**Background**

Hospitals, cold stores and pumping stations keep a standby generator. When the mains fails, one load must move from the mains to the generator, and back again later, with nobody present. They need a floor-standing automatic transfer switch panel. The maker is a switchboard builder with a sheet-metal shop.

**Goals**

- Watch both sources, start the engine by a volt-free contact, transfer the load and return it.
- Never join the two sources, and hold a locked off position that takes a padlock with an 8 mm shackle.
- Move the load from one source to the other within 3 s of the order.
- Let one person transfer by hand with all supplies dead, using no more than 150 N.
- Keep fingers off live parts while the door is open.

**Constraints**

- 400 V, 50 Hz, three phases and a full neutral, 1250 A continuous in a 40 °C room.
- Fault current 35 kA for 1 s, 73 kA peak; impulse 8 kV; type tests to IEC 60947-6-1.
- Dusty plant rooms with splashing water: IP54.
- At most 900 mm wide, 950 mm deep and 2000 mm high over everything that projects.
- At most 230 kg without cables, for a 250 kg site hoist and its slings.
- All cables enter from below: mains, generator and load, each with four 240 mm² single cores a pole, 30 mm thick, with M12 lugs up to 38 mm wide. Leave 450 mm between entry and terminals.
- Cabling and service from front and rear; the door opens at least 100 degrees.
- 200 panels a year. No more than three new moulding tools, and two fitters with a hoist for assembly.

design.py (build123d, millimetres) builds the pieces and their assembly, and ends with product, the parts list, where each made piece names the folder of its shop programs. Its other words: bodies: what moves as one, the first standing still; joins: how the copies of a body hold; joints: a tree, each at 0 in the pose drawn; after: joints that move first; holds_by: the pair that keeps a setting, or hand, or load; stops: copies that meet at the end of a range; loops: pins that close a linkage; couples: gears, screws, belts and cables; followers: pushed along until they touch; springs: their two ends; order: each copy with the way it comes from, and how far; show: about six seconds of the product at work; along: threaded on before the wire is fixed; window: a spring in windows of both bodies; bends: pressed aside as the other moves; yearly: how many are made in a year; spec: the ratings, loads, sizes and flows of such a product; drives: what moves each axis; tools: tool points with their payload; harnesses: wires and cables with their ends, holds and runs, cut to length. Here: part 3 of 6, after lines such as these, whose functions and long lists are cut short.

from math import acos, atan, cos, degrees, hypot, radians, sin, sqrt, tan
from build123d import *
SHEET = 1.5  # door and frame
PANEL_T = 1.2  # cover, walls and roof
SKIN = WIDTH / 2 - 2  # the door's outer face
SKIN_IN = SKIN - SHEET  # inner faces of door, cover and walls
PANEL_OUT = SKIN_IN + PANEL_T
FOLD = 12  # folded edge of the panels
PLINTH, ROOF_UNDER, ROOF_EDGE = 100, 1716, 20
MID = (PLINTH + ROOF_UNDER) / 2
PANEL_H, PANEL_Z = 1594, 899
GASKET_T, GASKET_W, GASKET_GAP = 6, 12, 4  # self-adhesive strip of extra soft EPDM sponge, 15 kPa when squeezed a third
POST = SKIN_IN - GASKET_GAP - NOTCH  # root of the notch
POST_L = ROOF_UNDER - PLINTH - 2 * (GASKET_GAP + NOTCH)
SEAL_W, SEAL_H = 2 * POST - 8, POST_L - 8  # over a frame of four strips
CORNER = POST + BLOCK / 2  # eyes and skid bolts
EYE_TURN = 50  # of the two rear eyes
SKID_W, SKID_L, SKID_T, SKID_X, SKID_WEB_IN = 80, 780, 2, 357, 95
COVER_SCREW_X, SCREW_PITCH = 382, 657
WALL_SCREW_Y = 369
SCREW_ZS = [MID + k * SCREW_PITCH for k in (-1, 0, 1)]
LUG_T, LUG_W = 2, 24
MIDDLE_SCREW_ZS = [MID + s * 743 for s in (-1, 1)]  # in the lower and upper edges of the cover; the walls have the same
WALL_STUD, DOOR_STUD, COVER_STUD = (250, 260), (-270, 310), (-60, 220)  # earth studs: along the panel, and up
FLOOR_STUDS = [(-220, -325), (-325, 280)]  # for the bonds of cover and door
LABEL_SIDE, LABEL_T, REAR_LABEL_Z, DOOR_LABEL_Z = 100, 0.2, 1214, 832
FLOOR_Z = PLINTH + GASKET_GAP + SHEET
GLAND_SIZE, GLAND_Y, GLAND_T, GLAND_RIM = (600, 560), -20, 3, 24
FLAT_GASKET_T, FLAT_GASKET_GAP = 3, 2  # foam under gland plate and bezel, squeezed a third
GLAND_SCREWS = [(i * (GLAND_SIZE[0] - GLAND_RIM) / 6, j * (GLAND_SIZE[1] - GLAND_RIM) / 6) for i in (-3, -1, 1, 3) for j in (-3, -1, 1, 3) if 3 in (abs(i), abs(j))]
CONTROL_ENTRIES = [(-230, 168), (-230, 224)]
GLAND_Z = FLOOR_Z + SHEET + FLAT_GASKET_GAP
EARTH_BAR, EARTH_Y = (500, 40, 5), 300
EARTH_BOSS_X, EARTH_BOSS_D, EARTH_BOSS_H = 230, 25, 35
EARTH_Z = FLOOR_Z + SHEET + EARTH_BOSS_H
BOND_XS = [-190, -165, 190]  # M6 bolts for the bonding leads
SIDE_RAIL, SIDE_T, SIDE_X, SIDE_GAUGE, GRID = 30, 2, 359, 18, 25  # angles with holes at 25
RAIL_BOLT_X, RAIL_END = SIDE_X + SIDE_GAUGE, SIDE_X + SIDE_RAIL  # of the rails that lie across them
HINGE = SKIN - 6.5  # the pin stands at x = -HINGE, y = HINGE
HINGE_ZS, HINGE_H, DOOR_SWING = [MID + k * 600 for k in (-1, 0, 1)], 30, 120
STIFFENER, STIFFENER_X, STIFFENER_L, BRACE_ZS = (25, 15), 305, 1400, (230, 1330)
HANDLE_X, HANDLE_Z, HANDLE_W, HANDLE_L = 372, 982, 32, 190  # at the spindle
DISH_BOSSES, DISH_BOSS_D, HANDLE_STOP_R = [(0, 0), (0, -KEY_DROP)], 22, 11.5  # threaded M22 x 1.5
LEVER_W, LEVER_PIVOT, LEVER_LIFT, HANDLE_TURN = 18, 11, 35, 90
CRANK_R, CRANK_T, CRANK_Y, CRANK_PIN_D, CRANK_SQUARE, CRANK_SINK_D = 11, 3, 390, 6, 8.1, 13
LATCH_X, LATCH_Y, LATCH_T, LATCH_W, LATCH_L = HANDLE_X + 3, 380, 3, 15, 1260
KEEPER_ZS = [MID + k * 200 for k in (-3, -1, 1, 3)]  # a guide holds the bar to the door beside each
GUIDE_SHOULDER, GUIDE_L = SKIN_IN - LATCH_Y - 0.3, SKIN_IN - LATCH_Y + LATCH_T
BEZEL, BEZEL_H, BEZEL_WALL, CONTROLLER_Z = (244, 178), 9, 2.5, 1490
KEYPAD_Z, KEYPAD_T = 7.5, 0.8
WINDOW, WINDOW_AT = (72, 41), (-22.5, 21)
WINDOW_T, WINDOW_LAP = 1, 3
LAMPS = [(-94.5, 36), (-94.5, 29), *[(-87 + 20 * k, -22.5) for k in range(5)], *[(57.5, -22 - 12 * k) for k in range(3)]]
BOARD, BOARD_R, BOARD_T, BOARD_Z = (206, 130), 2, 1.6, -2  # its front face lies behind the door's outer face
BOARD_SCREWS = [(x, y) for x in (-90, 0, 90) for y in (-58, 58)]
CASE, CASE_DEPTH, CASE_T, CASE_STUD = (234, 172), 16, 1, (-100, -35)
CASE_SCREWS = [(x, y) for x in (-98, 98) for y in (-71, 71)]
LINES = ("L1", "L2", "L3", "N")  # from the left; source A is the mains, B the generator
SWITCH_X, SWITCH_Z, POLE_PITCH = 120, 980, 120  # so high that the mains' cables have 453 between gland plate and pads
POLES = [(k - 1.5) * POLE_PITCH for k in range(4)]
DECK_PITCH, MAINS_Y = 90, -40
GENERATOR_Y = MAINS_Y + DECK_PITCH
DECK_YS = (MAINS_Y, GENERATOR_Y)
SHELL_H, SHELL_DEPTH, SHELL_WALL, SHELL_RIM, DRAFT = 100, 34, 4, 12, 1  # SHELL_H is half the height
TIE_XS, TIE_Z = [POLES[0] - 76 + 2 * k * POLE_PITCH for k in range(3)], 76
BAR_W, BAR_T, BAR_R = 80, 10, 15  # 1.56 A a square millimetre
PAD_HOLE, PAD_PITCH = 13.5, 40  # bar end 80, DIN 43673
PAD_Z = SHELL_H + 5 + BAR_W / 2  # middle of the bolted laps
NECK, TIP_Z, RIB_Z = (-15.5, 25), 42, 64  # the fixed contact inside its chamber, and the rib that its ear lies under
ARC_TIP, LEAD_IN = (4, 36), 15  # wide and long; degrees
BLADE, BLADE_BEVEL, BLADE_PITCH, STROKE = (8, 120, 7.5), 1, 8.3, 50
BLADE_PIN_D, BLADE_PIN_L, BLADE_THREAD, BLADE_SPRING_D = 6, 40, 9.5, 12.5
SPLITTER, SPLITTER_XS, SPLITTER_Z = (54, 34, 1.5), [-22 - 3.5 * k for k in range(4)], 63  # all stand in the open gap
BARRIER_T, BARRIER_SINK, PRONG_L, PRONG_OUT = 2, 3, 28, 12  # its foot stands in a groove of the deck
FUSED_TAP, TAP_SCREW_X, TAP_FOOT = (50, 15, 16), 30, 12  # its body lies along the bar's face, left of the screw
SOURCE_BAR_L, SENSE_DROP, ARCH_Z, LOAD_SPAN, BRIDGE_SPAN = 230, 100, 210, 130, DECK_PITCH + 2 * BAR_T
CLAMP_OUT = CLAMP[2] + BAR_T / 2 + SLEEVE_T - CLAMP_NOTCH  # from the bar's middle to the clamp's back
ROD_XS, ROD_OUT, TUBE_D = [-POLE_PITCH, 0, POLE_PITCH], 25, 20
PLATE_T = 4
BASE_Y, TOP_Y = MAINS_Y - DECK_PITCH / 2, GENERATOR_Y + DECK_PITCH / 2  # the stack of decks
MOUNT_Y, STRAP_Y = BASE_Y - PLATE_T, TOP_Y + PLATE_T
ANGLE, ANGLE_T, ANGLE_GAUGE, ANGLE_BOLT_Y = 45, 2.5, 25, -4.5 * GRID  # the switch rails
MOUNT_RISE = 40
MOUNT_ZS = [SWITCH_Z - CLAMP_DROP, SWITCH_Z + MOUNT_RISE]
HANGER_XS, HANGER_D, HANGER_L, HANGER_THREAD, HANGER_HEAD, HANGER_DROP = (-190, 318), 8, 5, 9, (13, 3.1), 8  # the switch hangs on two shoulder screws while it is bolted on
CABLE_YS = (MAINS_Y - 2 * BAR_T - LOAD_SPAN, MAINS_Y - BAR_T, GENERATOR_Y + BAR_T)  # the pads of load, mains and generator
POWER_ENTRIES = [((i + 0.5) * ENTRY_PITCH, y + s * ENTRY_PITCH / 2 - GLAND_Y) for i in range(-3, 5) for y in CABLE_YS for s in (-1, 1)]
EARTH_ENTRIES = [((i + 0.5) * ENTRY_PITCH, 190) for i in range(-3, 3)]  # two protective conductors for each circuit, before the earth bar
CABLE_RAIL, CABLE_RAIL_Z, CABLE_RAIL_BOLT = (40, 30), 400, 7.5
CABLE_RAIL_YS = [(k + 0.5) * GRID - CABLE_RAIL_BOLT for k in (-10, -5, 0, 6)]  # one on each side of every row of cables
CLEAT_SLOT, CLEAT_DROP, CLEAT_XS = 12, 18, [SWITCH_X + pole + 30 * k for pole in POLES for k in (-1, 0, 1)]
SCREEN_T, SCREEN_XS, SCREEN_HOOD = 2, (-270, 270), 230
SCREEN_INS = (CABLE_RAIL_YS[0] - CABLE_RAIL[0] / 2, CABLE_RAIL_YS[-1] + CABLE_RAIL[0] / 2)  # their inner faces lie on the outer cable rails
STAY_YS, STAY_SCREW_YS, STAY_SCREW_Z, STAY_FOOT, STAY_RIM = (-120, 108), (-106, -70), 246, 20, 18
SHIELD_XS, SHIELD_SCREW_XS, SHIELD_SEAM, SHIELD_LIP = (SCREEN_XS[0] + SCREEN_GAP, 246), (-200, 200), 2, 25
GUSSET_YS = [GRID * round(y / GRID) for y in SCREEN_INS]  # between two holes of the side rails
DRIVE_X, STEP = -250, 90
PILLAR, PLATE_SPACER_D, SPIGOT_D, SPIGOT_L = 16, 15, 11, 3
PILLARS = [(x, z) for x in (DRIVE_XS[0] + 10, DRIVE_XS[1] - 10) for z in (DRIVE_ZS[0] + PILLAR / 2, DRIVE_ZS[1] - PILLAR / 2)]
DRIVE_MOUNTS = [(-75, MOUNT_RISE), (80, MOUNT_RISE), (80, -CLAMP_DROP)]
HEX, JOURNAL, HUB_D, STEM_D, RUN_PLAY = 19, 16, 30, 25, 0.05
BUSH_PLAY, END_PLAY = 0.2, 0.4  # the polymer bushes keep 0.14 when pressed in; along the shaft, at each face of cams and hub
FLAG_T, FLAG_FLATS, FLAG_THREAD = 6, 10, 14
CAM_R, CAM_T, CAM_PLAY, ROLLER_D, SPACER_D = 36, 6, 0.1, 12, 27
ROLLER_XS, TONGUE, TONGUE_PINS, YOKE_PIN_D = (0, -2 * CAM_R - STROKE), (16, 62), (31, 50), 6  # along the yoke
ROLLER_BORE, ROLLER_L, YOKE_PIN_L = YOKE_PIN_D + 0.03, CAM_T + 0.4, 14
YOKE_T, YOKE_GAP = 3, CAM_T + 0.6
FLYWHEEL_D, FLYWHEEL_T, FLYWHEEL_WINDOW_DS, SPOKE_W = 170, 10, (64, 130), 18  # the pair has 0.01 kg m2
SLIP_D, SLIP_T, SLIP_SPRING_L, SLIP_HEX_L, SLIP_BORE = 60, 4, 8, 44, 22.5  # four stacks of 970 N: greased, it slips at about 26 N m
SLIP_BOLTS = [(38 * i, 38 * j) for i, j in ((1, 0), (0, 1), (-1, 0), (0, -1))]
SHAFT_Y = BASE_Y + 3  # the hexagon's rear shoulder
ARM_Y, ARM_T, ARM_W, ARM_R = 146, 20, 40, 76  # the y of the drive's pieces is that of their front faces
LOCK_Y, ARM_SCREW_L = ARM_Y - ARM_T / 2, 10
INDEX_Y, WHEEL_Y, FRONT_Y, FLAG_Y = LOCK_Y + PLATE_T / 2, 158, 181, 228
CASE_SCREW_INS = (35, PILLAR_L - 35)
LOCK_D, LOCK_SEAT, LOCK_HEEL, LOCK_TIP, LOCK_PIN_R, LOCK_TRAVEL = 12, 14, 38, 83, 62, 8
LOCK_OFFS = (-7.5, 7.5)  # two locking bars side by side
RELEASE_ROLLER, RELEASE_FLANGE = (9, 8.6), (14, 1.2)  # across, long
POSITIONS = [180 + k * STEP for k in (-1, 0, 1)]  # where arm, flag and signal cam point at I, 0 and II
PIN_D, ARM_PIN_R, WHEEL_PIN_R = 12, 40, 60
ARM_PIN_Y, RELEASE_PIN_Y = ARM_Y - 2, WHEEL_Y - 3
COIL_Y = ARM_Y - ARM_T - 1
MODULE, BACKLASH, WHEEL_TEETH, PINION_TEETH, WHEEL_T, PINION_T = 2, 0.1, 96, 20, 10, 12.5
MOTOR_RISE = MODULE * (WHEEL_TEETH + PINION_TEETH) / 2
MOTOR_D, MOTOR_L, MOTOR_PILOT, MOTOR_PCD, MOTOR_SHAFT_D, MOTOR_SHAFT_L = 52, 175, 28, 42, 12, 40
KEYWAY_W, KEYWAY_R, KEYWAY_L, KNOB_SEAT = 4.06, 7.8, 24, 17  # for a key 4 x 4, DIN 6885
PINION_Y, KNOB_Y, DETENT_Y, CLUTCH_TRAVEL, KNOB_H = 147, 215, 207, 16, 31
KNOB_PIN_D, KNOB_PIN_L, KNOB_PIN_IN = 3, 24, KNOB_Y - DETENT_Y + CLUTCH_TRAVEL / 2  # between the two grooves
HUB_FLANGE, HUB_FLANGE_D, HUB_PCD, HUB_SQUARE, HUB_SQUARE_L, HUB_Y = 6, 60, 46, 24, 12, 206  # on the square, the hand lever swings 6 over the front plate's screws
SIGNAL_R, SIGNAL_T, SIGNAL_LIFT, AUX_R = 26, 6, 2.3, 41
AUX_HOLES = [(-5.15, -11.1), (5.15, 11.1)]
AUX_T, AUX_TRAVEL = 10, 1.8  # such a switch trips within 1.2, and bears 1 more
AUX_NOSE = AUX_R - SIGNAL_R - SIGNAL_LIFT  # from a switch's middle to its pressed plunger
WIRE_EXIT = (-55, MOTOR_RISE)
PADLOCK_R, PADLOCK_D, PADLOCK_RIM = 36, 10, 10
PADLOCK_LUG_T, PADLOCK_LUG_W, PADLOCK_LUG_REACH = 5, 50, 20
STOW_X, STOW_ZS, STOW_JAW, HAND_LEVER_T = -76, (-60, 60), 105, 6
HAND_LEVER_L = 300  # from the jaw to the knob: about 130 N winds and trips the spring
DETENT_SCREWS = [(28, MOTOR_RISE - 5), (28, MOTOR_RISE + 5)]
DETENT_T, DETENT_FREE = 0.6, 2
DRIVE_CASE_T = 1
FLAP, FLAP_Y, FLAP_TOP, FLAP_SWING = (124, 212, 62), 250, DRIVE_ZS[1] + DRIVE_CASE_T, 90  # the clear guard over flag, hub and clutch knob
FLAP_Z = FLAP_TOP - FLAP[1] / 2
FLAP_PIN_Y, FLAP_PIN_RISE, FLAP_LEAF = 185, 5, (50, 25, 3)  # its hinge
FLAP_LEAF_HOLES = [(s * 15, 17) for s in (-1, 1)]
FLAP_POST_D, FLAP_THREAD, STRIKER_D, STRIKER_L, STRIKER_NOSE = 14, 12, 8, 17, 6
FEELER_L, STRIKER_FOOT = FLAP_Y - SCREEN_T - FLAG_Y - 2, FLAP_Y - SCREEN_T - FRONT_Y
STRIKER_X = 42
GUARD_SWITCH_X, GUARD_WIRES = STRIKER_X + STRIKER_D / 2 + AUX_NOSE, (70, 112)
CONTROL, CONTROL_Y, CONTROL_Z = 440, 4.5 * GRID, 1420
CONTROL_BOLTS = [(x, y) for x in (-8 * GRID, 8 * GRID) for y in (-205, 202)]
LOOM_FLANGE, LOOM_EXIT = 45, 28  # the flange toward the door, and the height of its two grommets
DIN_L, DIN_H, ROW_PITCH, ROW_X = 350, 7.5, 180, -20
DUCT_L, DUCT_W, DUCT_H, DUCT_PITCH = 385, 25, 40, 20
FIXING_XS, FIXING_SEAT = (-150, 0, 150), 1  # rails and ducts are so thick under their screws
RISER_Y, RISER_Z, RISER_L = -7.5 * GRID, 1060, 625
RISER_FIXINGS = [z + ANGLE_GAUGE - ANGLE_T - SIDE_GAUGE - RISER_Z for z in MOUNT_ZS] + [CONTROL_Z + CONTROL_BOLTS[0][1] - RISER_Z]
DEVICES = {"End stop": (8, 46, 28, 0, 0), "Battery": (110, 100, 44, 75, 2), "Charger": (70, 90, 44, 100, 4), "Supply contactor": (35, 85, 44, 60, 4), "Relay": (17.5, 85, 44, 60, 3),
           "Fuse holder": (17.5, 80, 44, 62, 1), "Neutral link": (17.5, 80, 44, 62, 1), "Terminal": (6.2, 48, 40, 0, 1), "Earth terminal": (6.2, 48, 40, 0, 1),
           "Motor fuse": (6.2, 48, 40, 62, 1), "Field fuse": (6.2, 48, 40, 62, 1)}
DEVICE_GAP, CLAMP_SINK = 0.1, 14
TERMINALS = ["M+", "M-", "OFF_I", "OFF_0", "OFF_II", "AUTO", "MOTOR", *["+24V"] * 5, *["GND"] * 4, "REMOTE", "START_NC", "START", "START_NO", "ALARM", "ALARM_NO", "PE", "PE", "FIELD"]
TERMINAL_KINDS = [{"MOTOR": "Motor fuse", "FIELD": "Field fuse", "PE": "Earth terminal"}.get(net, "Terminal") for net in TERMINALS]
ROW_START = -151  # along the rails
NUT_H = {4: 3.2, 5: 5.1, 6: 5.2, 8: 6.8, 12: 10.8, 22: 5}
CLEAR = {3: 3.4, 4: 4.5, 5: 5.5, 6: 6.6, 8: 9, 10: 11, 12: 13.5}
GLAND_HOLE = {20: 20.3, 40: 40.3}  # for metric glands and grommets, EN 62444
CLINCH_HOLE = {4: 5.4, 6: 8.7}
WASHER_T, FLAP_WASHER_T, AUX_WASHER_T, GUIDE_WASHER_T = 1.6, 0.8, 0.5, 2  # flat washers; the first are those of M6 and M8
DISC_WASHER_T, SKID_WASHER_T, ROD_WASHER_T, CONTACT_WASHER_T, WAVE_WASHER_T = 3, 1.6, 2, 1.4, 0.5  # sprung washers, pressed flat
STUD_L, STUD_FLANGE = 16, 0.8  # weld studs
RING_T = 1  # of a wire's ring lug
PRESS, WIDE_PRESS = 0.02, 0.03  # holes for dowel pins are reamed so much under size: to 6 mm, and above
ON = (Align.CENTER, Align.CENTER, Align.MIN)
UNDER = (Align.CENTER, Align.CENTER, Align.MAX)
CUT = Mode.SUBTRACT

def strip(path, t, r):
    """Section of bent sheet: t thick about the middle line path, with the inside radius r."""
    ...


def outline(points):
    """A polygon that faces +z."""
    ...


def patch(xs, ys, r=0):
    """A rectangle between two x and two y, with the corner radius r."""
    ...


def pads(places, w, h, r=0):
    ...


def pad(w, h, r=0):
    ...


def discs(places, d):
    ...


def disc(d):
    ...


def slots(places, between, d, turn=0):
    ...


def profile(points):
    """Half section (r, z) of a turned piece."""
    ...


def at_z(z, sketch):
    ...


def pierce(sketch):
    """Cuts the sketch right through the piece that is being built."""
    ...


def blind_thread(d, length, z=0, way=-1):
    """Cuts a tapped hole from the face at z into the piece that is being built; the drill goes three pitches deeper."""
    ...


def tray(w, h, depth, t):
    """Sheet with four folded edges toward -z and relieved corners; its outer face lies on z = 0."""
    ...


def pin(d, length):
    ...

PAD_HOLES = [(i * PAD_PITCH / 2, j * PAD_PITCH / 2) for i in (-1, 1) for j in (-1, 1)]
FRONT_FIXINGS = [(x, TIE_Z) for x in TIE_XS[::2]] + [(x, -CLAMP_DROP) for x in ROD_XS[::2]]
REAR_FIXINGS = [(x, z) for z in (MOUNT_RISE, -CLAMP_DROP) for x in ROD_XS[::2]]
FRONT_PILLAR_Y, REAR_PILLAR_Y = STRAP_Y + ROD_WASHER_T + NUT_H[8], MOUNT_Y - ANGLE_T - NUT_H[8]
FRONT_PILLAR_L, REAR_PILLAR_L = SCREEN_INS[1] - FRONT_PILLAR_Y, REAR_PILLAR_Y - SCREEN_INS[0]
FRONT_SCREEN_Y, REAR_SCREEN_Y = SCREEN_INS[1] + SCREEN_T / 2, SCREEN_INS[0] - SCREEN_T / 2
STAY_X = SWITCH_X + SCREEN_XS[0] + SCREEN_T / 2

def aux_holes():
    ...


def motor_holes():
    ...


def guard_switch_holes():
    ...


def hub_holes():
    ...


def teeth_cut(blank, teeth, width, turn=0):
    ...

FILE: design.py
def make_motor_shaft():
    with BuildPart() as piece:
        extrude(at_z(-15, disc(MOTOR_SHAFT_D - RUN_PLAY)), MOTOR_SHAFT_L + 15)
        extrude(at_z(10, patch((0, 7.5), (-2, 2))), MOTOR_SHAFT_L - 11)  # key 4 x 4
    return piece.part


def pinion_blank():
    """The chamfer leads the teeth back into mesh; the detent drops into the two grooves."""
    r, groove = (STEM_D - BUSH_PLAY) / 2, DETENT_Y - PINION_Y
    with BuildPart() as piece:
        Cylinder(MODULE * (PINION_TEETH + 2) / 2, PINION_T, align=ON)
        chamfer(piece.edges().sort_by(Axis.Z)[0], 1.5)
        add(pin(2 * r, KNOB_Y - PINION_Y))
        for z in (groove, groove - CLUTCH_TRAVEL):
            revolve(profile([(r - 1.5, z), (r + 0.5, z - 4), (r + 0.5, z + 4)]), Axis.Z, mode=CUT)
        pierce(disc(MOTOR_SHAFT_D))
        extrude(at_z(KEYWAY_L, disc(KNOB_SEAT)), KNOB_Y, mode=CUT)
    return piece.part


def make_pinion():
    """Slides on the motor's key: pulled forward it leaves the wheel. z runs forward from its rear face."""
    with BuildPart() as piece:
        add(teeth_cut(pinion_blank(), PINION_TEETH, PINION_T))
        pierce(patch((0, KEYWAY_R), (-KEYWAY_W / 2, KEYWAY_W / 2)))
        pierce(Plane.XZ * discs([(0, KNOB_Y - PINION_Y - KNOB_PIN_IN)], KNOB_PIN_D))
    return piece.part


def make_clutch_knob():
    """Pressed into the pinion's stem and pinned. Its spigot ends on the motor's shaft when the pinion is in mesh."""
    reach = INDEX_Y - PLATE_T + MOTOR_SHAFT_L - KNOB_Y
    seat = KNOB_SEAT / 2 + 2 * PRESS
    with BuildPart() as piece:
        revolve(profile([(0, reach), (5, reach), (5, -24), (8, -24), (seat, -22), (seat, 0), (12, 0), (12, KNOB_H - 12),
                         (19, KNOB_H - 8), (19, KNOB_H - 2), (17, KNOB_H), (0, KNOB_H)]), Axis.Z)
        pierce(Plane.XZ * discs([(0, -KNOB_PIN_IN)], KNOB_PIN_D))
    return piece.part


def make_detent_leaf():
    """x from the pinion's axis, z forward from the front plate. Its nose lies 0.2 into the groove."""
    nose, z, t = STEM_D / 2 - 1.5, DETENT_Y - FRONT_Y, DETENT_T
    with BuildPart() as piece:
        extrude(Plane.XZ * strip([(34, t / 2), (nose + 5, t / 2), (nose + 5, z - 10), (nose, z), (nose + 2.5, z + 5)], t, 4 * t), 10, both=True)
        pierce(discs([(x, y - MOTOR_RISE) for x, y in DETENT_SCREWS], CLEAR[4]))
    return piece.part


def make_position_flag():
    """Fast on the contact shaft, so it shows where the contacts are. At 0 a padlock passes it and the lug."""
    with BuildPart() as piece:
        extrude(disc(26), FLAG_T)
        extrude(outline([(0, 13), (-PADLOCK_R - 6, PADLOCK_RIM), (-PADLOCK_R - 22, 0), (-PADLOCK_R - 6, -PADLOCK_RIM), (0, -13)]), FLAG_T)
        with BuildSketch() as seat:
            Circle(JOURNAL / 2 + 0.1)
            Rectangle(HEX, FLAG_FLATS + 0.2, mode=Mode.INTERSECT)
        pierce(seat.sketch)
        pierce(discs([(-PADLOCK_R, 0)], PADLOCK_D))
    return piece.part


def make_padlock_lug():
    """About its hole; z runs forward from the front plate, to which its edge is welded all round. A shackle has 35 of room behind it, and the lock hangs below."""
    t = PADLOCK_LUG_T
    top = FLAG_Y - FLAG_T - FRONT_Y - 1 - t / 2
    with BuildPart() as piece:
        section = strip([(PADLOCK_RIM, top), (-PADLOCK_LUG_REACH, top), (-PADLOCK_LUG_REACH, 0)], t, t)
        extrude(Plane.XZ.offset(PADLOCK_LUG_W / 2 - PADLOCK_RIM) * section, PADLOCK_LUG_W / 2, both=True)
        pierce(disc(PADLOCK_D))
    return piece.part


def make_hand_lever():
    """About its jaw, whose mouth passes only the bare shaft: pushed back from there onto the hub's square, it can neither drop nor be flung off.
    It is stowed on two studs of the front plate."""
    with BuildPart() as piece:
        extrude(disc(60), HAND_LEVER_T)
        extrude(slots([(0, -HAND_LEVER_L / 2)], HAND_LEVER_L, 20, 90), HAND_LEVER_T)
        fillet(piece.edges().filter_by(Axis.Z).filter_by_position(Axis.Y, -30, -20), 15)
        pierce(pad(HUB_SQUARE + 0.3, HUB_SQUARE + 0.3, 3))
        pierce(pads([(0, HUB_SQUARE)], JOURNAL + 0.5, 2 * HUB_SQUARE))
        fillet(piece.edges().filter_by(Axis.Z).group_by(Axis.Y)[-1], 2)
        pierce(discs([(0, z - STOW_JAW) for z in STOW_ZS], CLEAR[6]))
        pierce(discs([(0, -HAND_LEVER_L)], CLEAR[8]))
    return piece.part


def make_lever_knob():
    """Ball knob DIN 319; it keeps the hand off the front screen."""
    with BuildPart() as piece:
        with Locations((0, 0, 13)):
            Sphere(16)
        split(bisect_by=Plane.XY)
        Cylinder(4, 12, align=ON, mode=CUT)
    return piece.part


def make_guard_flap():
    """Keeps fingers from the flag. The motor has current only while it is shut, which the hand lever, a padlock or the pulled clutch knob prevents."""
    with BuildPart() as piece:
        add(tray(*FLAP, SCREEN_T))
        pierce(discs([(x, -FLAP_Z) for x in (-STRIKER_X, PADLOCK_R)], CLEAR[4]))
        extrude(Plane.XZ * discs([(x, FLAP_PIN_Y + y - FLAP_Y) for x, y in FLAP_LEAF_HOLES], CLEAR[4]), -FLAP[1], mode=CUT)
    return piece.part


def make_flap_striker():
    """Its shoulder stops the flap on the front plate; behind the plate its cone presses the guard switch."""
    foot, r, end = FLAP_POST_D / 2, STRIKER_D / 2, STRIKER_FOOT + STRIKER_L
    with BuildPart() as piece:
        revolve(profile([(0, 0), (foot, 0), (foot, STRIKER_FOOT), (r, STRIKER_FOOT), (r, end - STRIKER_NOSE), (1.5, end), (0, end)]), Axis.Z)
        blind_thread(4, FLAP_THREAD, way=1)
    return piece.part


def make_flap_feeler():
    """Ends just before the flag's hole, where a padlock's shackle would stand."""
    with BuildPart() as piece:
        Cylinder(FLAP_POST_D / 2, FEELER_L, align=ON)
        blind_thread(4, FLAP_THREAD, way=1)
    return piece.part


def friction_hinge_half(way, knuckles):
    """About the pin, which lies along x; the leaf points to way along y."""
    wide, long, t = FLAP_LEAF
    with BuildPart() as piece:
        extrude(at_z(-FLAP_PIN_RISE, patch((-wide / 2, wide / 2), (way * (FLAP_PIN_RISE + 0.5), way * long), 2)), t)
        for xs in knuckles:
            extrude(Plane.YZ.offset(xs[0]) * disc(9), xs[1] - xs[0])
            extrude(at_z(t - FLAP_PIN_RISE, patch(xs, (0, way * long / 2))), -2)
        pierce(discs([(x, way * y) for x, y in FLAP_LEAF_HOLES], CLEAR[4]))
    return piece.part


def make_flap_hinge_base():
    with BuildPart() as piece:
        add(friction_hinge_half(-1, [(-22, -12.1), (12.1, 22)]))
        extrude(Plane.YZ * disc(4), 15, both=True)
    return piece.part


def make_flap_hinge_wing():
    """The lug lands on the base when the flap is wide open."""
    half = FLAP_PIN_RISE - FLAP_LEAF[2]
    with BuildPart() as piece:
        add(friction_hinge_half(1, [(-12, 12)]))
        extrude(pad(12, 2 * half), 10)
        pierce(Plane.YZ * disc(4 + RUN_PLAY))
    return piece.part


def make_aux_switch():
    """Miniature snap switch; its plunger points to -x."""
    with BuildPart() as piece:
        extrude(pad(16, 28, 2), AUX_T)
        pierce(discs(AUX_HOLES, 3.1))
        extrude(Plane.YZ.offset(-2) * discs([(0, AUX_T / 2)], 4.1), -7, mode=CUT)
    return piece.part


def make_aux_plunger():
    with BuildPart() as piece:
        Cylinder(2, 10, align=UNDER)
        fillet(piece.edges().sort_by(Axis.Z)[-1], 1.8)
    return piece.part


# ================================================================ control plate; z = 0 is its face
DUCT_PLACES = [Pos(ROW_X, k * ROW_PITCH) for k in (-1, 0, 1)] + [Pos(ROW_X + (DUCT_L + DUCT_W) / 2 + 2, 0) * Rot(0, 0, 90)]
DIN_PLACES = [Pos(ROW_X, s * ROW_PITCH / 2) for s in (-1, 1)]
LOOM_HOLES = [(0, LOOM_EXIT), (ROW_PITCH, LOOM_EXIT)]


def fixings(places):
    return [place * Pos(x, 0) for place in places for x in FIXING_XS]


def make_control_plate():
    edge = (CONTROL - SHEET) / 2
    with BuildPart() as piece:
        extrude(Plane.XZ * strip([(-edge, FOLD), (-edge, -SHEET / 2), (edge, -SHEET / 2), (edge, LOOM_FLANGE)], SHEET, SHEET), CONTROL / 2, both=True)
        extrude(Plane.YZ * discs(LOOM_HOLES, GLAND_HOLE[20]), CONTROL, mode=CUT)
        pierce(discs(CONTROL_BOLTS, CLEAR[8]))
        pierce(discs(fixings(DIN_PLACES + DUCT_PLACES), CLINCH_HOLE[4]))
    return piece.part


def make_din_rail():
    """Hat rail 35 x 7.5, EN 60715."""
    top = DIN_H - 0.5
    with BuildPart() as piece:
        extrude(Plane.YZ * strip([(-17.5, top), (-13, top), (-13, 0.5), (13, 0.5), (13, top), (17.5, top)], 1, 0.5), DIN_L / 2, both=True)
        pierce(slots([(GRID * k, 0) for k in range(-6, 7)], 15 - 5.3, 5.3))
    return piece.part


def duct(length, fixing_xs, screw):
    with BuildPart() as piece:
        Box(length, DUCT_W, DUCT_H, align=ON)
        extrude(at_z(FIXING_SEAT, pad(length, DUCT_W - 2)), DUCT_H, mode=CUT)
        with BuildSketch(Plane.XY.offset(8)):
            with GridLocations(DUCT_PITCH, 0, length // DUCT_PITCH, 1):
                Rectangle(12, DUCT_W)
        extrude(amount=DUCT_H, mode=CUT)
        pierce(discs([(x, 0) for x in fixing_xs], CLEAR[screw]))
    return piece.part


def duct_lid(length):
    with BuildPart() as piece:
        extrude(at_z(-4, pad(length, DUCT_W + 2)), 5)
        extrude(pad(length, DUCT_W), -4, mode=CUT)
    return piece.part


def clamp_xs(name):
    width, *_, ways = DEVICES[name]
    return [(k - (ways - 1) / 2) * min(width / ways, 10) for k in range(ways)]


def rail_device(name):
    """A unit with a DIN foot for the 35 mm rail; z = 0 lies on the rail's lips. Each way has a screw clamp above and below."""
    (width, height, shoulder, nose, ways), xs = DEVICES[name], clamp_xs(name)
    with BuildPart() as piece:
        extrude(at_z(-4, pad(width, height)), shoulder + 4)
        if nose:
            extrude(pad(width, height - 28 if name == "Battery" else min(45, height - 24)), nose)
        foot = [(17.65, 0), (17.65, -1.15), (16.4, -1.15), (16.4, -2), (18, -4)]
        pierce(Plane.YZ * outline(foot + [(-y, z) for y, z in foot[::-1]]))
        for s in (-1, 1) if ways else ():
            extrude(at_z(shoulder, discs([(x, s * (height / 2 - 8)) for x in xs], 4.5)), -4, mode=CUT)
            extrude(Plane.XZ.offset(s * height / 2) * pads([(x, shoulder - CLAMP_SINK) for x in xs], 4, 6), -s * 8, mode=CUT)
        if name == "Terminal":
            extrude(at_z(shoulder, disc(3)), -12, mode=CUT)  # for a bridge
    return piece.part


def terminal_bridge(net):
    """Joins the terminals of one net; about its first pin."""
    pins = [(k * (DEVICES["Terminal"][0] + DEVICE_GAP), 0) for k in range(TERMINALS.count(net))]
    with BuildPart() as piece:
        extrude(patch((-2.8, pins[-1][0] + 2.8), (-2.5, 2.5), 0.5), 4)
        extrude(discs(pins, 3 + PRESS), -10)
    return piece.part


# ================================================================ where the copies stand
RIGHT, LEFT, FORE, REAR, UP, DOWN = (1, 0, 0), (-1, 0, 0), (0, 1, 0), (0, -1, 0), (0, 0, 1), (0, 0, -1)
FLIP = Rot(180, 0, 0)
BOTH_WAYS = (Location(), FLIP)
QUARTERS = [Rot(0, 0, 90 * k) for k in range(4)]


def facing(out, across, x, y, z):
    """A place whose z points out and whose x points across."""
    return Plane((x, y, z), x_dir=across, z_dir=out).location


def rear(x, y, z):
    return facing(REAR, RIGHT, x, y, z)


def fore(x, y, z):
    return facing(FORE, LEFT, x, y, z)


def drive_rear(y, x=0, z=0):
    return rear(DRIVE_X + x, y, SWITCH_Z + z)


def drive_fore(y, x=0, z=0):
    return drive_rear(y, x, z) * FLIP


def lifted(places, z):
    return [place * Pos(0, 0, z) for place in places]


def behind(places, z):
    return [place * Pos(0, 0, -z) * FLIP for place in places]


def rail_row(rail, row):
    """Sets devices side by side on a rail, between two end stops."""
    row = ["End stop", *row, "End stop"]
    x = ROW_START
    for name in row:
        AT.setdefault(name, []).append(rail * Pos(x + DEVICES[name][0] / 2, 0, DIN_H))
        x += DEVICES[name][0] + DEVICE_GAP


def seal_sides(seals, over, turns):
    return [seal * turn * Pos(GASKET_W / 2, (over - GASKET_W) / 2) for seal in seals for turn in turns]


AT = {}

# frame and base
AT["Post"] = [q * Pos(POST, POST, MID) for q in QUARTERS]
AT["Frame rail"] = [q * facing((0, -s, 0), RIGHT, POST, 0, MID + s * POST_L / 2) for s in (-1, 1) for q in QUARTERS]
AT["Corner block"] = [q * Pos(CORNER, CORNER, z) * way for z, way in ((PLINTH, FLIP), (ROOF_UNDER, Location())) for q in QUARTERS]
AT["Cover lug"] = [facing(REAR, (s, 0, 0), s * POST, -SKIN_IN, z) for s in (-1, 1) for z in SCREW_ZS]
AT["Wall lug"] = [facing((i, 0, 0), (0, j, 0), i * SKIN_IN, j * POST, z) for i in (1, -1) for j in (-1, 1) for z in SCREW_ZS]
LUG_HOLES = [p * Pos(COVER_SCREW_X - POST, 0) for p in AT["Cover lug"]] + [p * Pos(WALL_SCREW_Y - POST, 0) for p in AT["Wall lug"]]
AT["Lug nut"] = behind(LUG_HOLES, LUG_T)
AT["Cover boss"] = [QUARTERS[k] * rear(0, -SKIN_IN, z) for k in (0, 1, 3) for z in MIDDLE_SCREW_ZS]
AT["Side rail"] = [q * Pos(SIDE_X, 0, z + ANGLE_GAUGE - ANGLE_T) for z in MOUNT_ZS for q in QUARTERS[::2]]
AT["Side rail"] += [QUARTERS[2] * Pos(SIDE_X, 0, CONTROL_Z + z + SIDE_GAUGE) for _, z in CONTROL_BOLTS[:2]]
AT["Side rail"] += [q * Pos(SIDE_X, 0, CABLE_RAIL_Z - ANGLE_T) for q in QUARTERS[::2]]
AT["Rail gusset"] = [rail * Pos(0, y) for rail in AT["Side rail"][:4:2] for y in GUSSET_YS]
AT["Switch rail"] = [Pos(0, MOUNT_Y, z + ANGLE_GAUGE) for z in MOUNT_ZS]
AT["Cable rail"] = [Pos(0, y, CABLE_RAIL_Z) for y in CABLE_RAIL_YS]
RAIL_SEATS = [(ANGLE_BOLT_Y, z + ANGLE_GAUGE) for z in MOUNT_ZS] + [(y + CABLE_RAIL_BOLT, CABLE_RAIL_Z) for y in CABLE_RAIL_YS]
AT["Rail bolt"] = [Pos(s * RAIL_BOLT_X, y, z) for y, z in RAIL_SEATS for s in (-1, 1)]
AT["Contact washer"] = behind(AT["Rail bolt"], ANGLE_T + SIDE_T)  # their teeth bite through the paint, and earth what is bolted on
AT["Cleat angle"] = [Pos(SWITCH_X, *RAIL_SEATS[0])]
CLEAT_BOLTS = [AT["Cleat angle"][0] * Pos(pole, 0, ANGLE_T) for pole in POLES]
AT["Rail bolt"] += CLEAT_BOLTS
AT["Contact washer"] += behind(CLEAT_BOLTS, 2 * ANGLE_T)
AT["Rail nut"] = lifted(AT["Contact washer"], CONTACT_WASHER_T)
AT["Hanger screw"] = [fore(x, MOUNT_Y, MOUNT_ZS[1]) for x in HANGER_XS]
AT["Hanger nut"] = behind(AT["Hanger screw"], ANGLE_T)
AT["Floor"] = [Pos(0, 0, FLOOR_Z)]
GLAND = Pos(0, GLAND_Y, GLAND_Z)
AT["Gland gasket"] = lifted([GLAND], -FLAT_GASKET_GAP)
AT["Gland plate"] = [GLAND]
AT["Gland screw"] = [GLAND * Pos(x, y, GLAND_T) for x, y in GLAND_SCREWS]
AT["Gland stop"] = lifted(AT["Gland screw"], -GLAND_T - FLAT_GASKET_GAP)
AT["Floor nut"] = behind(AT["Gland screw"], GLAND_T + FLAT_GASKET_GAP + SHEET)
AT["Power grommet"] = [GLAND * Pos(x, y, GLAND_T) for x, y in POWER_ENTRIES + EARTH_ENTRIES]

AT["Control grommet"] = [GLAND * Pos(x, y, GLAND_T) for x, y in CONTROL_ENTRIES]
AT["Skid"] = [q * Pos(SKID_X, 0, PLINTH / 2) for q in QUARTERS[::2]]
AT["Skid web"] = [p * way * rear(0, SKID_WEB_IN - SKID_L / 2, 0) for p in AT["Skid"] for way in BOTH_WAYS]
AT["Skid washer"] = lifted(AT["Corner block"][:4], SKID_T)
AT["Skid bolt"] = lifted(AT["Skid washer"], SKID_WASHER_T)
AT["Earth boss"] = [Pos(s * EARTH_BOSS_X, EARTH_Y, EARTH_Z) for s in (-1, 1)]
AT["Earth bar"] = [Pos(0, EARTH_Y, EARTH_Z)]
AT["Contact washer"] += lifted(AT["Earth boss"], EARTH_BAR[2])
AT["Earth bolt"] = lifted(AT["Contact washer"][-2:], CONTACT_WASHER_T)
AT["Bond screw"] = [Pos(x, EARTH_Y, EARTH_Z + EARTH_BAR[2] + RING_T) for x in BOND_XS]
AT["Earth bar nut"] = behind(AT["Bond screw"], RING_T + EARTH_BAR[2])

# skin
AT["Roof"] = [Pos(0, 0, ROOF_UNDER + PANEL_T)]
AT["Lifting eye"] = [Pos(i * CORNER, j * CORNER, ROOF_UNDER + PANEL_T) * Rot(0, 0, i * EYE_TURN * (j < 0)) for i in (-1, 1) for j in (-1, 1)]
AT["Rear cover"] = [rear(0, -PANEL_OUT, PANEL_Z)]
AT["Side wall"] = [q * AT["Rear cover"][0] for q in QUARTERS[1::2]]
AT["Door"] = [fore(0, SKIN, PANEL_Z)]
SEALS = [QUARTERS[k] * rear(0, -SKIN_IN, MID) for k in (0, 1, 3, 2)] + [Pos(0, 0, ROOF_UNDER)]  # on cover, walls, door and roof
AT["Upright gasket"] = seal_sides(SEALS[:4], SEAL_W, QUARTERS[1::2])
AT["Cross gasket"] = seal_sides(SEALS[:4], SEAL_H, QUARTERS[::2]) + seal_sides(SEALS[4:], SEAL_W, QUARTERS)
AT["Sealing washer"] = lifted(AT["Cover boss"], PANEL_T)  # the middle screws stand inside the seal
AT["Panel screw"] = lifted(LUG_HOLES, PANEL_T) + lifted(AT["Sealing washer"], WASHER_T)
AT["Earth stud"] = [fore(COVER_STUD[0], -SKIN_IN, COVER_STUD[1]), *[facing((-s, 0, 0), UP, s * SKIN_IN, *WALL_STUD) for s in (1, -1)], rear(DOOR_STUD[0], SKIN_IN, DOOR_STUD[1])]
AT["Earth stud"] += [Pos(x, y, FLOOR_Z + SHEET) for x, y in FLOOR_STUDS]
AT["Stud nut"] = lifted(AT["Earth stud"], STUD_FLANGE)
AT["Bond nut"] = lifted(AT["Stud nut"], NUT_H[6] + RING_T)
AT["Warning label"] = [rear(0, -PANEL_OUT, REAR_LABEL_Z), fore(0, SKIN, DOOR_LABEL_Z)]

# door
AT["Door stiffener"] = [rear(s * STIFFENER_X, SKIN_IN, MID) for s in (-1, 1)]
AT["Door brace"] = [rear(0, SKIN_IN, z) * QUARTERS[1] for z in BRACE_ZS]
AT["Hinge leaf"] = AT["Hinge knuckle"] = [Pos(-HINGE, HINGE, z) for z in HINGE_ZS]
HANDLE = fore(HANDLE_X, SKIN, HANDLE_Z)
CRANK = rear(HANDLE_X, CRANK_Y, HANDLE_Z) * Rot(0, 0, 180 + HANDLE_TURN / 2)
AT["Handle dish"] = AT["Handle spindle"] = [HANDLE]
AT["Handle lever"] = lifted([HANDLE], LEVER_PIVOT)
AT["Handle nut"] = [rear(HANDLE_X, SKIN_IN, HANDLE_Z + y) * QUARTERS[1] for _, y in DISH_BOSSES]
AT["Latch crank"] = [CRANK]
AT["Crank screw"] = lifted([CRANK], CRANK_T)
AT["Latch bar"] = [rear(LATCH_X, LATCH_Y, MID)]
AT["Latch guide"] = [rear(LATCH_X, SKIN_IN, z) for z in KEEPER_ZS]
AT["Guide washer"] = lifted(AT["Latch guide"], GUIDE_L)
AT["Guide screw"] = lifted(AT["Guide washer"], GUIDE_WASHER_T)
AT["Keeper"] = [facing(RIGHT, UP, POST, LATCH_Y, z) for z in KEEPER_ZS]

# controller
CONTROLLER = fore(0, SKIN, CONTROLLER_Z)
AT["Bezel"] = AT["Bezel gasket"] = [CONTROLLER]
AT["Keypad"] = lifted([CONTROLLER], KEYPAD_Z)
AT["Window"] = [CONTROLLER * Pos(*WINDOW_AT, KEYPAD_Z - WINDOW_T)]
AT["Light pipe"] = [CONTROLLER * Pos(x, y, KEYPAD_Z + KEYPAD_T) * FLIP for x, y in LAMPS]
AT["Display"] = [CONTROLLER * Pos(*WINDOW_AT, BOARD_Z)]
AT["Controller board"] = [rear(0, SKIN + BOARD_Z, CONTROLLER_Z)]
AT["Board screw"] = [AT["Controller board"][0] * Pos(x, y, BOARD_T) for x, y in BOARD_SCREWS]
AT["Controller case"] = [rear(0, SKIN_IN - CASE_DEPTH, CONTROLLER_Z)]
AT["Controller screw"] = [AT["Controller case"][0] * Pos(x, y) for x, y in CASE_SCREWS]
AT["Case stud"] = [AT["Controller case"][0] * Pos(*CASE_STUD, -CASE_T)]
AT["Case nut"] = lifted(AT["Case stud"], CASE_T + RING_T)

# decks: the mains' copies come first, then the generator's
DECKS = [rear(SWITCH_X, y, SWITCH_Z) for y in DECK_YS]
BLADE_PINS = [deck * Pos(pole - STROKE + s * BLADE_PITCH, 0) for deck in DECKS for pole in POLES for s in (-1, 1)]
BLADE_FACES = lifted([p * way for p in BLADE_PINS for way in BOTH_WAYS], BAR_T / 2)
AT["Deck shell"] = [deck * way for deck in DECKS for way in BOTH_WAYS]
AT["Fixed contact"] = [shell * Pos(pole, 0) for shell in AT["Deck shell"] for pole in POLES]
AT["Arcing tip"] = [p * Pos(NECK[0], TIP_Z + ARC_TIP[1] / 2) * Rot(90, 0, 0) for p in AT["Fixed contact"]]
AT["Arc splitter"] = [p * Pos(x, SPLITTER_Z) * Rot(0, 90, 0) for p in AT["Fixed contact"] for x in SPLITTER_XS]
AT["Phase barrier"] = [p * Pos(-POLE_PITCH / 2, SHELL_H - BARRIER_SINK) * Rot(0, 90, 0) for p in AT["Fixed contact"]]
AT["Contact carrier"] = [drive_rear(y, CAM_R) for y in DECK_YS]
AT["Cam yoke"] = lifted([p * way for p in AT["Contact carrier"] for way in BOTH_WAYS], YOKE_GAP / 2)
AT["Cam roller"] = [p * Pos(x, 0, -ROLLER_L / 2) for p in AT["Contact carrier"] for x in ROLLER_XS]
AT["Yoke pin"] = [p * Pos(x, 0, -YOKE_PIN_L / 2) for p in AT["Contact carrier"] for x in ROLLER_XS + TONGUE_PINS]
AT["Contact blade"] = [p * turn * Pos(-BLADE_PITCH / 2, 0) for p in BLADE_FACES for turn in QUARTERS[::2]]
AT["Blade spring"] = lifted(BLADE_FACES, BLADE[2])
AT["Blade screw"] = behind(BLADE_PINS, BLADE_PIN_L / 2)
AT["Blade nut"] = lifted(BLADE_PINS, BLADE_PIN_L / 2)
AT["Switch bracket"] = [rear(SWITCH_X + TIE_XS[2], BASE_Y, SWITCH_Z)]
AT["Tie strap"] = [rear(SWITCH_X + TIE_XS[1], BASE_Y, SWITCH_Z)] + [fore(SWITCH_X + x, TOP_Y, SWITCH_Z) for x in TIE_XS]
TIES = [fore(SWITCH_X + x, STRAP_Y, SWITCH_Z + s * TIE_Z) for x in TIE_XS for s in (-1, 1)]
AT["Tie rod"] = lifted(TIES, ROD_OUT)
AT["Tie nut"] = lifted(TIES, ROD_WASHER_T) + behind(TIES, STRAP_Y - MOUNT_Y)
AT["Mount nut"] = [drive_fore(BASE_Y, x, z) for x, z in DRIVE_MOUNTS] + [fore(SWITCH_X + TIE_XS[2], BASE_Y, z) for z in MOUNT_ZS]
AT["Mount washer"] = behind(AT["Mount nut"], PLATE_T + ANGLE_T)
AT["Mount screw"] = lifted(AT["Mount washer"], CONTACT_WASHER_T)

# bars, supports and screens
POLE_XS = [SWITCH_X + pole for pole in POLES]
AT["Mains bar"] = [rear(x, MAINS_Y - BAR_T / 2, SWITCH_Z - PAD_Z) for x in POLE_XS]
AT["Source bar"] = [fore(x, GENERATOR_Y + BAR_T / 2, SWITCH_Z - PAD_Z) for x in POLE_XS]
AT["Fused tap"] = [facing(out, RIGHT, x + TAP_SCREW_X, y + out[1] * BAR_T / 2, SWITCH_Z - PAD_Z - SENSE_DROP) for out, y in zip((REAR, FORE), CABLE_YS[1:]) for x in POLE_XS]
AT["Sense screw"] = lifted(AT["Fused tap"], RING_T)
AT["Load bridge"] = [Pos(x, sum(DECK_YS) / 2, SWITCH_Z + PAD_Z) for x in POLE_XS]
AT["Load bar"] = [Pos(x, MAINS_Y - 2 * BAR_T - LOAD_SPAN / 2, SWITCH_Z + PAD_Z) for x in POLE_XS]
SLEEVED = {"mains": "Mains bar", "source": "Source bar", "bridge": "Load bridge", "load": "Load bar"}
AT |= {f"{line} {kind} sleeve": [AT[bar][pole]] for kind, bar in SLEEVED.items() for pole, line in enumerate(LINES[::-1])}
PAD_BOLTS = [Pos(x, y) for x, y in PAD_HOLES]
TWO_LAPS = [p * bolt for p in lifted(AT["Mains bar"] + AT["Source bar"] + [p * Pos(0, 2 * PAD_Z) for p in AT["Source bar"]], BAR_T) for bolt in PAD_BOLTS]
THREE_LAPS = [p * Pos(0, 2 * PAD_Z, 2 * BAR_T) * bolt for p in AT["Mains bar"] for bolt in PAD_BOLTS]
LAP_BACKS = behind(TWO_LAPS, 2 * BAR_T) + behind(THREE_LAPS, 3 * BAR_T)
AT["Joint washer"] = TWO_LAPS + THREE_LAPS
AT["Joint bolt"] = lifted(TWO_LAPS, DISC_WASHER_T)
AT["Long joint bolt"] = lifted(THREE_LAPS, DISC_WASHER_T)
AT["Nut plate"] = [p * Pos(0, -PAD_PITCH / 2) for p in LAP_BACKS[::2]]
BAR_ROWS = [rear(SWITCH_X, MAINS_Y - BAR_T, MOUNT_ZS[0]), rear(SWITCH_X, GENERATOR_Y + BAR_T, MOUNT_ZS[0]), Pos(SWITCH_X, ANGLE_BOLT_Y, SWITCH_Z + ARCH_Z) * FLIP]
AT["Bar clamp"] = lifted([row * way for row in BAR_ROWS for way in BOTH_WAYS], CLAMP_OUT)
CLAMP_HOLES = [[clamp * Pos(x, 0) for x in ROD_XS] for clamp in AT["Bar clamp"]]
AT["Short spacer"] = CLAMP_HOLES[0] + CLAMP_HOLES[3]
AT["Long spacer"] = CLAMP_HOLES[1]
AT["Load spacer"] = CLAMP_HOLES[4]
CLAMP_RODS = [fore(SWITCH_X + x, STRAP_Y, MOUNT_ZS[0]) for x in ROD_XS]
AT["Clamp rod"] = lifted(CLAMP_RODS, ROD_OUT)
AT["Load rod"] = lifted(CLAMP_HOLES[5], ROD_OUT)
AT["Rod washer"] = TIES + CLAMP_RODS + CLAMP_HOLES[5]
AT["Clamp nut"] = lifted(CLAMP_RODS, ROD_WASHER_T) + behind(CLAMP_RODS, STRAP_Y - MOUNT_Y + ANGLE_T)
AT["Clamp nut"] += lifted(CLAMP_HOLES[5], ROD_WASHER_T) + behind(CLAMP_HOLES[5], ARCH_Z + CLAMP_OUT - MOUNT_RISE - ANGLE_GAUGE + ANGLE_T)
AT["Pillar bolt"] = [fore(SWITCH_X + x, MOUNT_Y, SWITCH_Z + z) for x, z in REAR_FIXINGS[:2]]
AT["Pillar nut"] = behind(AT["Pillar bolt"], ANGLE_T)
AT["Front pillar"] = [fore(SWITCH_X + x, FRONT_PILLAR_Y, SWITCH_Z + z) for x, z in FRONT_FIXINGS]
AT["Rear pillar"] = [rear(SWITCH_X + x, REAR_PILLAR_Y, SWITCH_Z + z) for x, z in REAR_FIXINGS]
AT["Hood rest"] = lifted(CLAMP_HOLES[5], ROD_WASHER_T + NUT_H[8])
AT["Front screen"] = [Pos(SWITCH_X, FRONT_SCREEN_Y, SWITCH_Z)]
AT["Rear screen"] = [Pos(SWITCH_X, REAR_SCREEN_Y, SWITCH_Z)]
AT["Screen washer"] = lifted(AT["Front pillar"], FRONT_PILLAR_L + SCREEN_T) + lifted(AT["Rear pillar"], REAR_PILLAR_L + SCREEN_T)
AT["Screen screw"] = lifted(AT["Screen washer"], WASHER_T)
SHIELDS = ("Rear shield", "Load shield", "Source shield", "Front shield")
AT |= {name: [rail * Pos(SWITCH_X, 0)] for name, rail in zip(SHIELDS, AT["Cable rail"])}
SHIELD_SEATS = [rail * Pos(SWITCH_X + x, 0) for rail in AT["Cable rail"] for x in SHIELD_SCREW_XS]
FOOT_SEATS = [side(SWITCH_X + x, y, CABLE_RAIL_Z - CLEAT_DROP) for side, y in zip((rear, fore), SCREEN_INS) for x in ROD_XS[::2]]  # of the screens
AT["Screen stay"] = [Pos(STAY_X, 0, SWITCH_Z + FLAP_TOP)]
STAY_SEATS = [facing(LEFT, UP, STAY_X, y, SWITCH_Z + STAY_SCREW_Z) for y in STAY_SCREW_YS]
AT["Shield nut"] = behind(SHIELD_SEATS + FOOT_SEATS + STAY_SEATS, ANGLE_T)
AT["Shield washer"] = lifted(SHIELD_SEATS + FOOT_SEATS + STAY_SEATS, SCREEN_T)
AT["Shield screw"] = lifted(AT["Shield washer"], WASHER_T)

# drive
AT["Back plate"] = [drive_rear(BASE_Y)]
AT["Index plate"] = [drive_rear(INDEX_Y)]
AT["Front plate"] = [drive_rear(FRONT_Y)]
AT["Drive pillar"] = [drive_rear(INDEX_Y - PLATE_T, *p) for p in PILLARS]
AT["Plate spacer"] = [drive_fore(INDEX_Y, *p) for p in PILLARS]
AT["Back plate screw"] = [drive_rear(MOUNT_Y, *p) for p in PILLARS]
AT["Plate washer"] = [drive_fore(FRONT_Y, *p) for p in PILLARS]
AT["Front plate screw"] = lifted(AT["Plate washer"], WASHER_T)
AT["Drive case"] = [drive_rear(INDEX_Y - PLATE_T)]
AT["Case screw"] = [p * facing((0, s, 0), RIGHT, 0, s * (PILLAR / 2 + DRIVE_CASE_T), z) for p, s in zip(AT["Drive pillar"], (-1, 1, -1, 1)) for z in CASE_SCREW_INS]
AT["Case screw"][-2:] = lifted(AT["Case screw"][-2:], ANGLE_T)  # these hold the screens' stay too
AT["Drive grommet"] = [drive_rear(MOUNT_Y, *WIRE_EXIT)]
AT["Shaft bush"] = [drive_fore(BASE_Y)]
AT["Hub bush"] = [drive_rear(FRONT_Y - PLATE_T)]
AT["Pinion bush"] = [drive_rear(FRONT_Y - PLATE_T, 0, MOTOR_RISE)]
AT["Contact shaft"] = AT["Signal cam"] = [drive_fore(SHAFT_Y)]
AT["Deck cam"] = [drive_rear(MAINS_Y), drive_fore(GENERATOR_Y)]
AT["Flywheel hub"] = [drive_fore(MAINS_Y + CAM_T / 2 + END_PLAY)]
AT["Flywheel"] = lifted([drive_rear(sum(DECK_YS) / 2) * way for way in BOTH_WAYS], SLIP_T / 2)
AT["Slip nut"], AT["Slip spring"] = ([wheel * Pos(x, y, FLYWHEEL_T) for x, y in SLIP_BOLTS] for wheel in AT["Flywheel"])
AT["Slip screw"] = lifted(AT["Slip spring"], SLIP_SPRING_L)
AT["Spring drum"] = [drive_fore(GENERATOR_Y + CAM_T / 2 + END_PLAY)]
AT["Store spring"] = [drive_rear(COIL_Y)]
AT["Lock arm"] = [drive_rear(ARM_Y)]
AT["Arm pin"] = [drive_rear(ARM_PIN_Y, ARM_PIN_R)]
AT["Arm screw"] = [facing(DOWN, RIGHT, DRIVE_X, LOCK_Y, SWITCH_Z - HEX / 2 - ARM_SCREW_L)]
AT["Locking bar"] = [facing(LEFT, UP, DRIVE_X - LOCK_HEEL, LOCK_Y, SWITCH_Z + z) for z in LOCK_OFFS]
AT["Lock spring"] = lifted(AT["Locking bar"], LOCK_SEAT - LOCK_HEEL)
AT["Release pin"] = [drive_rear(RELEASE_PIN_Y, -LOCK_PIN_R, z) for z in LOCK_OFFS]
AT["Release roller"] = [drive_fore(RELEASE_PIN_Y - RELEASE_ROLLER[1], -LOCK_PIN_R, z) for z in LOCK_OFFS]
AT["Drive wheel"] = [drive_rear(WHEEL_Y)]
AT["Wheel pin"] = [drive_rear(WHEEL_Y, WHEEL_PIN_R)]
AT["Wheel hub"] = [drive_fore(WHEEL_Y)]
AT["Hub screw"] = [drive_fore(WHEEL_Y + HUB_FLANGE, *p) for p in hub_holes()]
AT["Motor case"] = AT["Motor shaft"] = [drive_fore(INDEX_Y - PLATE_T, 0, MOTOR_RISE)]
AT["Motor screw"] = [AT["Motor case"][0] * Pos(x, y, PLATE_T) for x, y in motor_holes()]
AT["Pinion"] = [drive_fore(PINION_Y, 0, MOTOR_RISE)]
AT["Clutch knob"] = [drive_fore(KNOB_Y, 0, MOTOR_RISE)]
AT["Knob pin"] = [Pos(DRIVE_X, KNOB_Y - KNOB_PIN_IN, SWITCH_Z + MOTOR_RISE - KNOB_PIN_L / 2)]
AT["Detent leaf"] = [drive_fore(FRONT_Y, 0, MOTOR_RISE)]
AT["Detent screw"] = [drive_fore(FRONT_Y + DETENT_T, *p) for p in DETENT_SCREWS]
AT["Position flag"] = [drive_rear(FLAG_Y)]
AT["Flag washer"] = [drive_fore(FLAG_Y)]
AT["Flag screw"] = lifted(AT["Flag washer"], WASHER_T)
AT["Padlock lug"] = [drive_fore(FRONT_Y, -PADLOCK_R)]
AT["Hand lever"] = [drive_rear(FRONT_Y + HAND_LEVER_T, STOW_X, STOW_JAW)]
AT["Lever screw"] = [AT["Hand lever"][0] * Pos(0, -HAND_LEVER_L, HAND_LEVER_T)]
AT["Lever knob"] = behind(AT["Lever screw"], HAND_LEVER_T)
AT["Lever stud"] = [drive_fore(FRONT_Y - PLATE_T, STOW_X, z) for z in STOW_ZS]
AT["Lever washer"] = lifted(AT["Lever stud"], PLATE_T + HAND_LEVER_T)
AT["Lever nut"] = lifted(AT["Lever washer"], WAVE_WASHER_T)
AT["Aux switch"] = [drive_rear(BASE_Y + AUX_T) * Rot(0, 0, a) * Pos(AUX_R, 0) for a in POSITIONS] + [drive_rear(FRONT_Y - PLATE_T, GUARD_SWITCH_X)]
AUX_OUTS = [AUX_TRAVEL, 0, AUX_TRAVEL, 0]  # the one for position 0 and the guard's are pressed
AT["Aux plunger"] = [p * facing(LEFT, UP, -AUX_NOSE - out, 0, AUX_T / 2) for p, out in zip(AT["Aux switch"], AUX_OUTS)]
AT["Aux washer"] = [drive_fore(BASE_Y + AUX_T, *p) for p in aux_holes()] + [drive_rear(FRONT_Y - PLATE_T - AUX_T, *p) for p in guard_switch_holes()]
AT["Aux screw"] = lifted(AT["Aux washer"], AUX_WASHER_T)
AT["Guard grommet"] = [drive_fore(INDEX_Y, *GUARD_WIRES)]
AT["Guard flap"] = [fore(DRIVE_X, FLAP_Y, SWITCH_Z + FLAP_Z)]
AT["Flap striker"], AT["Flap feeler"] = ([drive_rear(FLAP_Y - SCREEN_T, x)] for x in (STRIKER_X, -PADLOCK_R))
FLAP_HINGE = Pos(DRIVE_X, FLAP_PIN_Y, SWITCH_Z + FLAP_TOP + FLAP_PIN_RISE)
BASE_HOLES, WING_HOLES = ([FLAP_HINGE * Pos(x, s * y, -FLAP_PIN_RISE) for x, y in FLAP_LEAF_HOLES] for s in (-1, 1))
AT["Flap hinge base"] = AT["Flap hinge wing"] = [FLAP_HINGE]
AT["Flap stud"] = lifted(BASE_HOLES, -DRIVE_CASE_T)
AT["Flap washer"] = behind(WING_HOLES + AT["Flap feeler"] + AT["Flap striker"], SCREEN_T)
AT["Flap screw"] = lifted(AT["Flap washer"], FLAP_WASHER_T)
AT["Flap nut"] = lifted(WING_HOLES + BASE_HOLES, FLAP_LEAF[2])

# control plate
CONTROLS = facing(RIGHT, FORE, SHEET - SIDE_X, CONTROL_Y, CONTROL_Z)
AT["Control plate"] = [CONTROLS]
AT["Control bolt"] = [CONTROLS * Pos(x, y) for x, y in CONTROL_BOLTS]
AT["Contact washer"] += behind(AT["Control bolt"], SHEET + SIDE_T)
AT["Control nut"] = lifted(AT["Contact washer"][-4:], CONTACT_WASHER_T)
AT["DIN rail"] = [CONTROLS * p for p in DIN_PLACES]
AT["Duct"] = [CONTROLS * p for p in DUCT_PLACES]
AT["Duct lid"] = lifted(AT["Duct"], DUCT_H)
AT["Fixing screw"] = lifted(fixings(AT["DIN rail"] + AT["Duct"]), FIXING_SEAT)
AT["Fixing nut"] = behind(AT["Fixing screw"], FIXING_SEAT + SHEET)
rail_row(AT["DIN rail"][0], ["Charger", *["Relay"] * 4, *TERMINAL_KINDS])
rail_row(AT["DIN rail"][1], ["Supply contactor", *(["Fuse holder"] * 3 + ["Neutral link"]) * 2, "Battery"])
AT["Plus bridge"], AT["Minus bridge"] = (lifted([AT["Terminal"][TERMINAL_KINDS[:TERMINALS.index(net)].count("Terminal")]], DEVICES["Terminal"][2]) for net in ("+24V", "GND"))
AT["Signal grommet"], AT["Sensing grommet"] = ([CONTROLS * facing(RIGHT, FORE, CONTROL / 2, y, z)] for y, z in LOOM_HOLES)
AT["Riser"] = [facing(RIGHT, UP, -SIDE_X, RISER_Y, RISER_Z)]
AT["Riser lid"] = lifted(AT["Riser"], DUCT_H)
AT["Riser screw"] = [AT["Riser"][0] * Pos(x, 0, FIXING_SEAT) for x in RISER_FIXINGS]
AT["Riser nut"] = behind(AT["Riser screw"], FIXING_SEAT + SIDE_T)
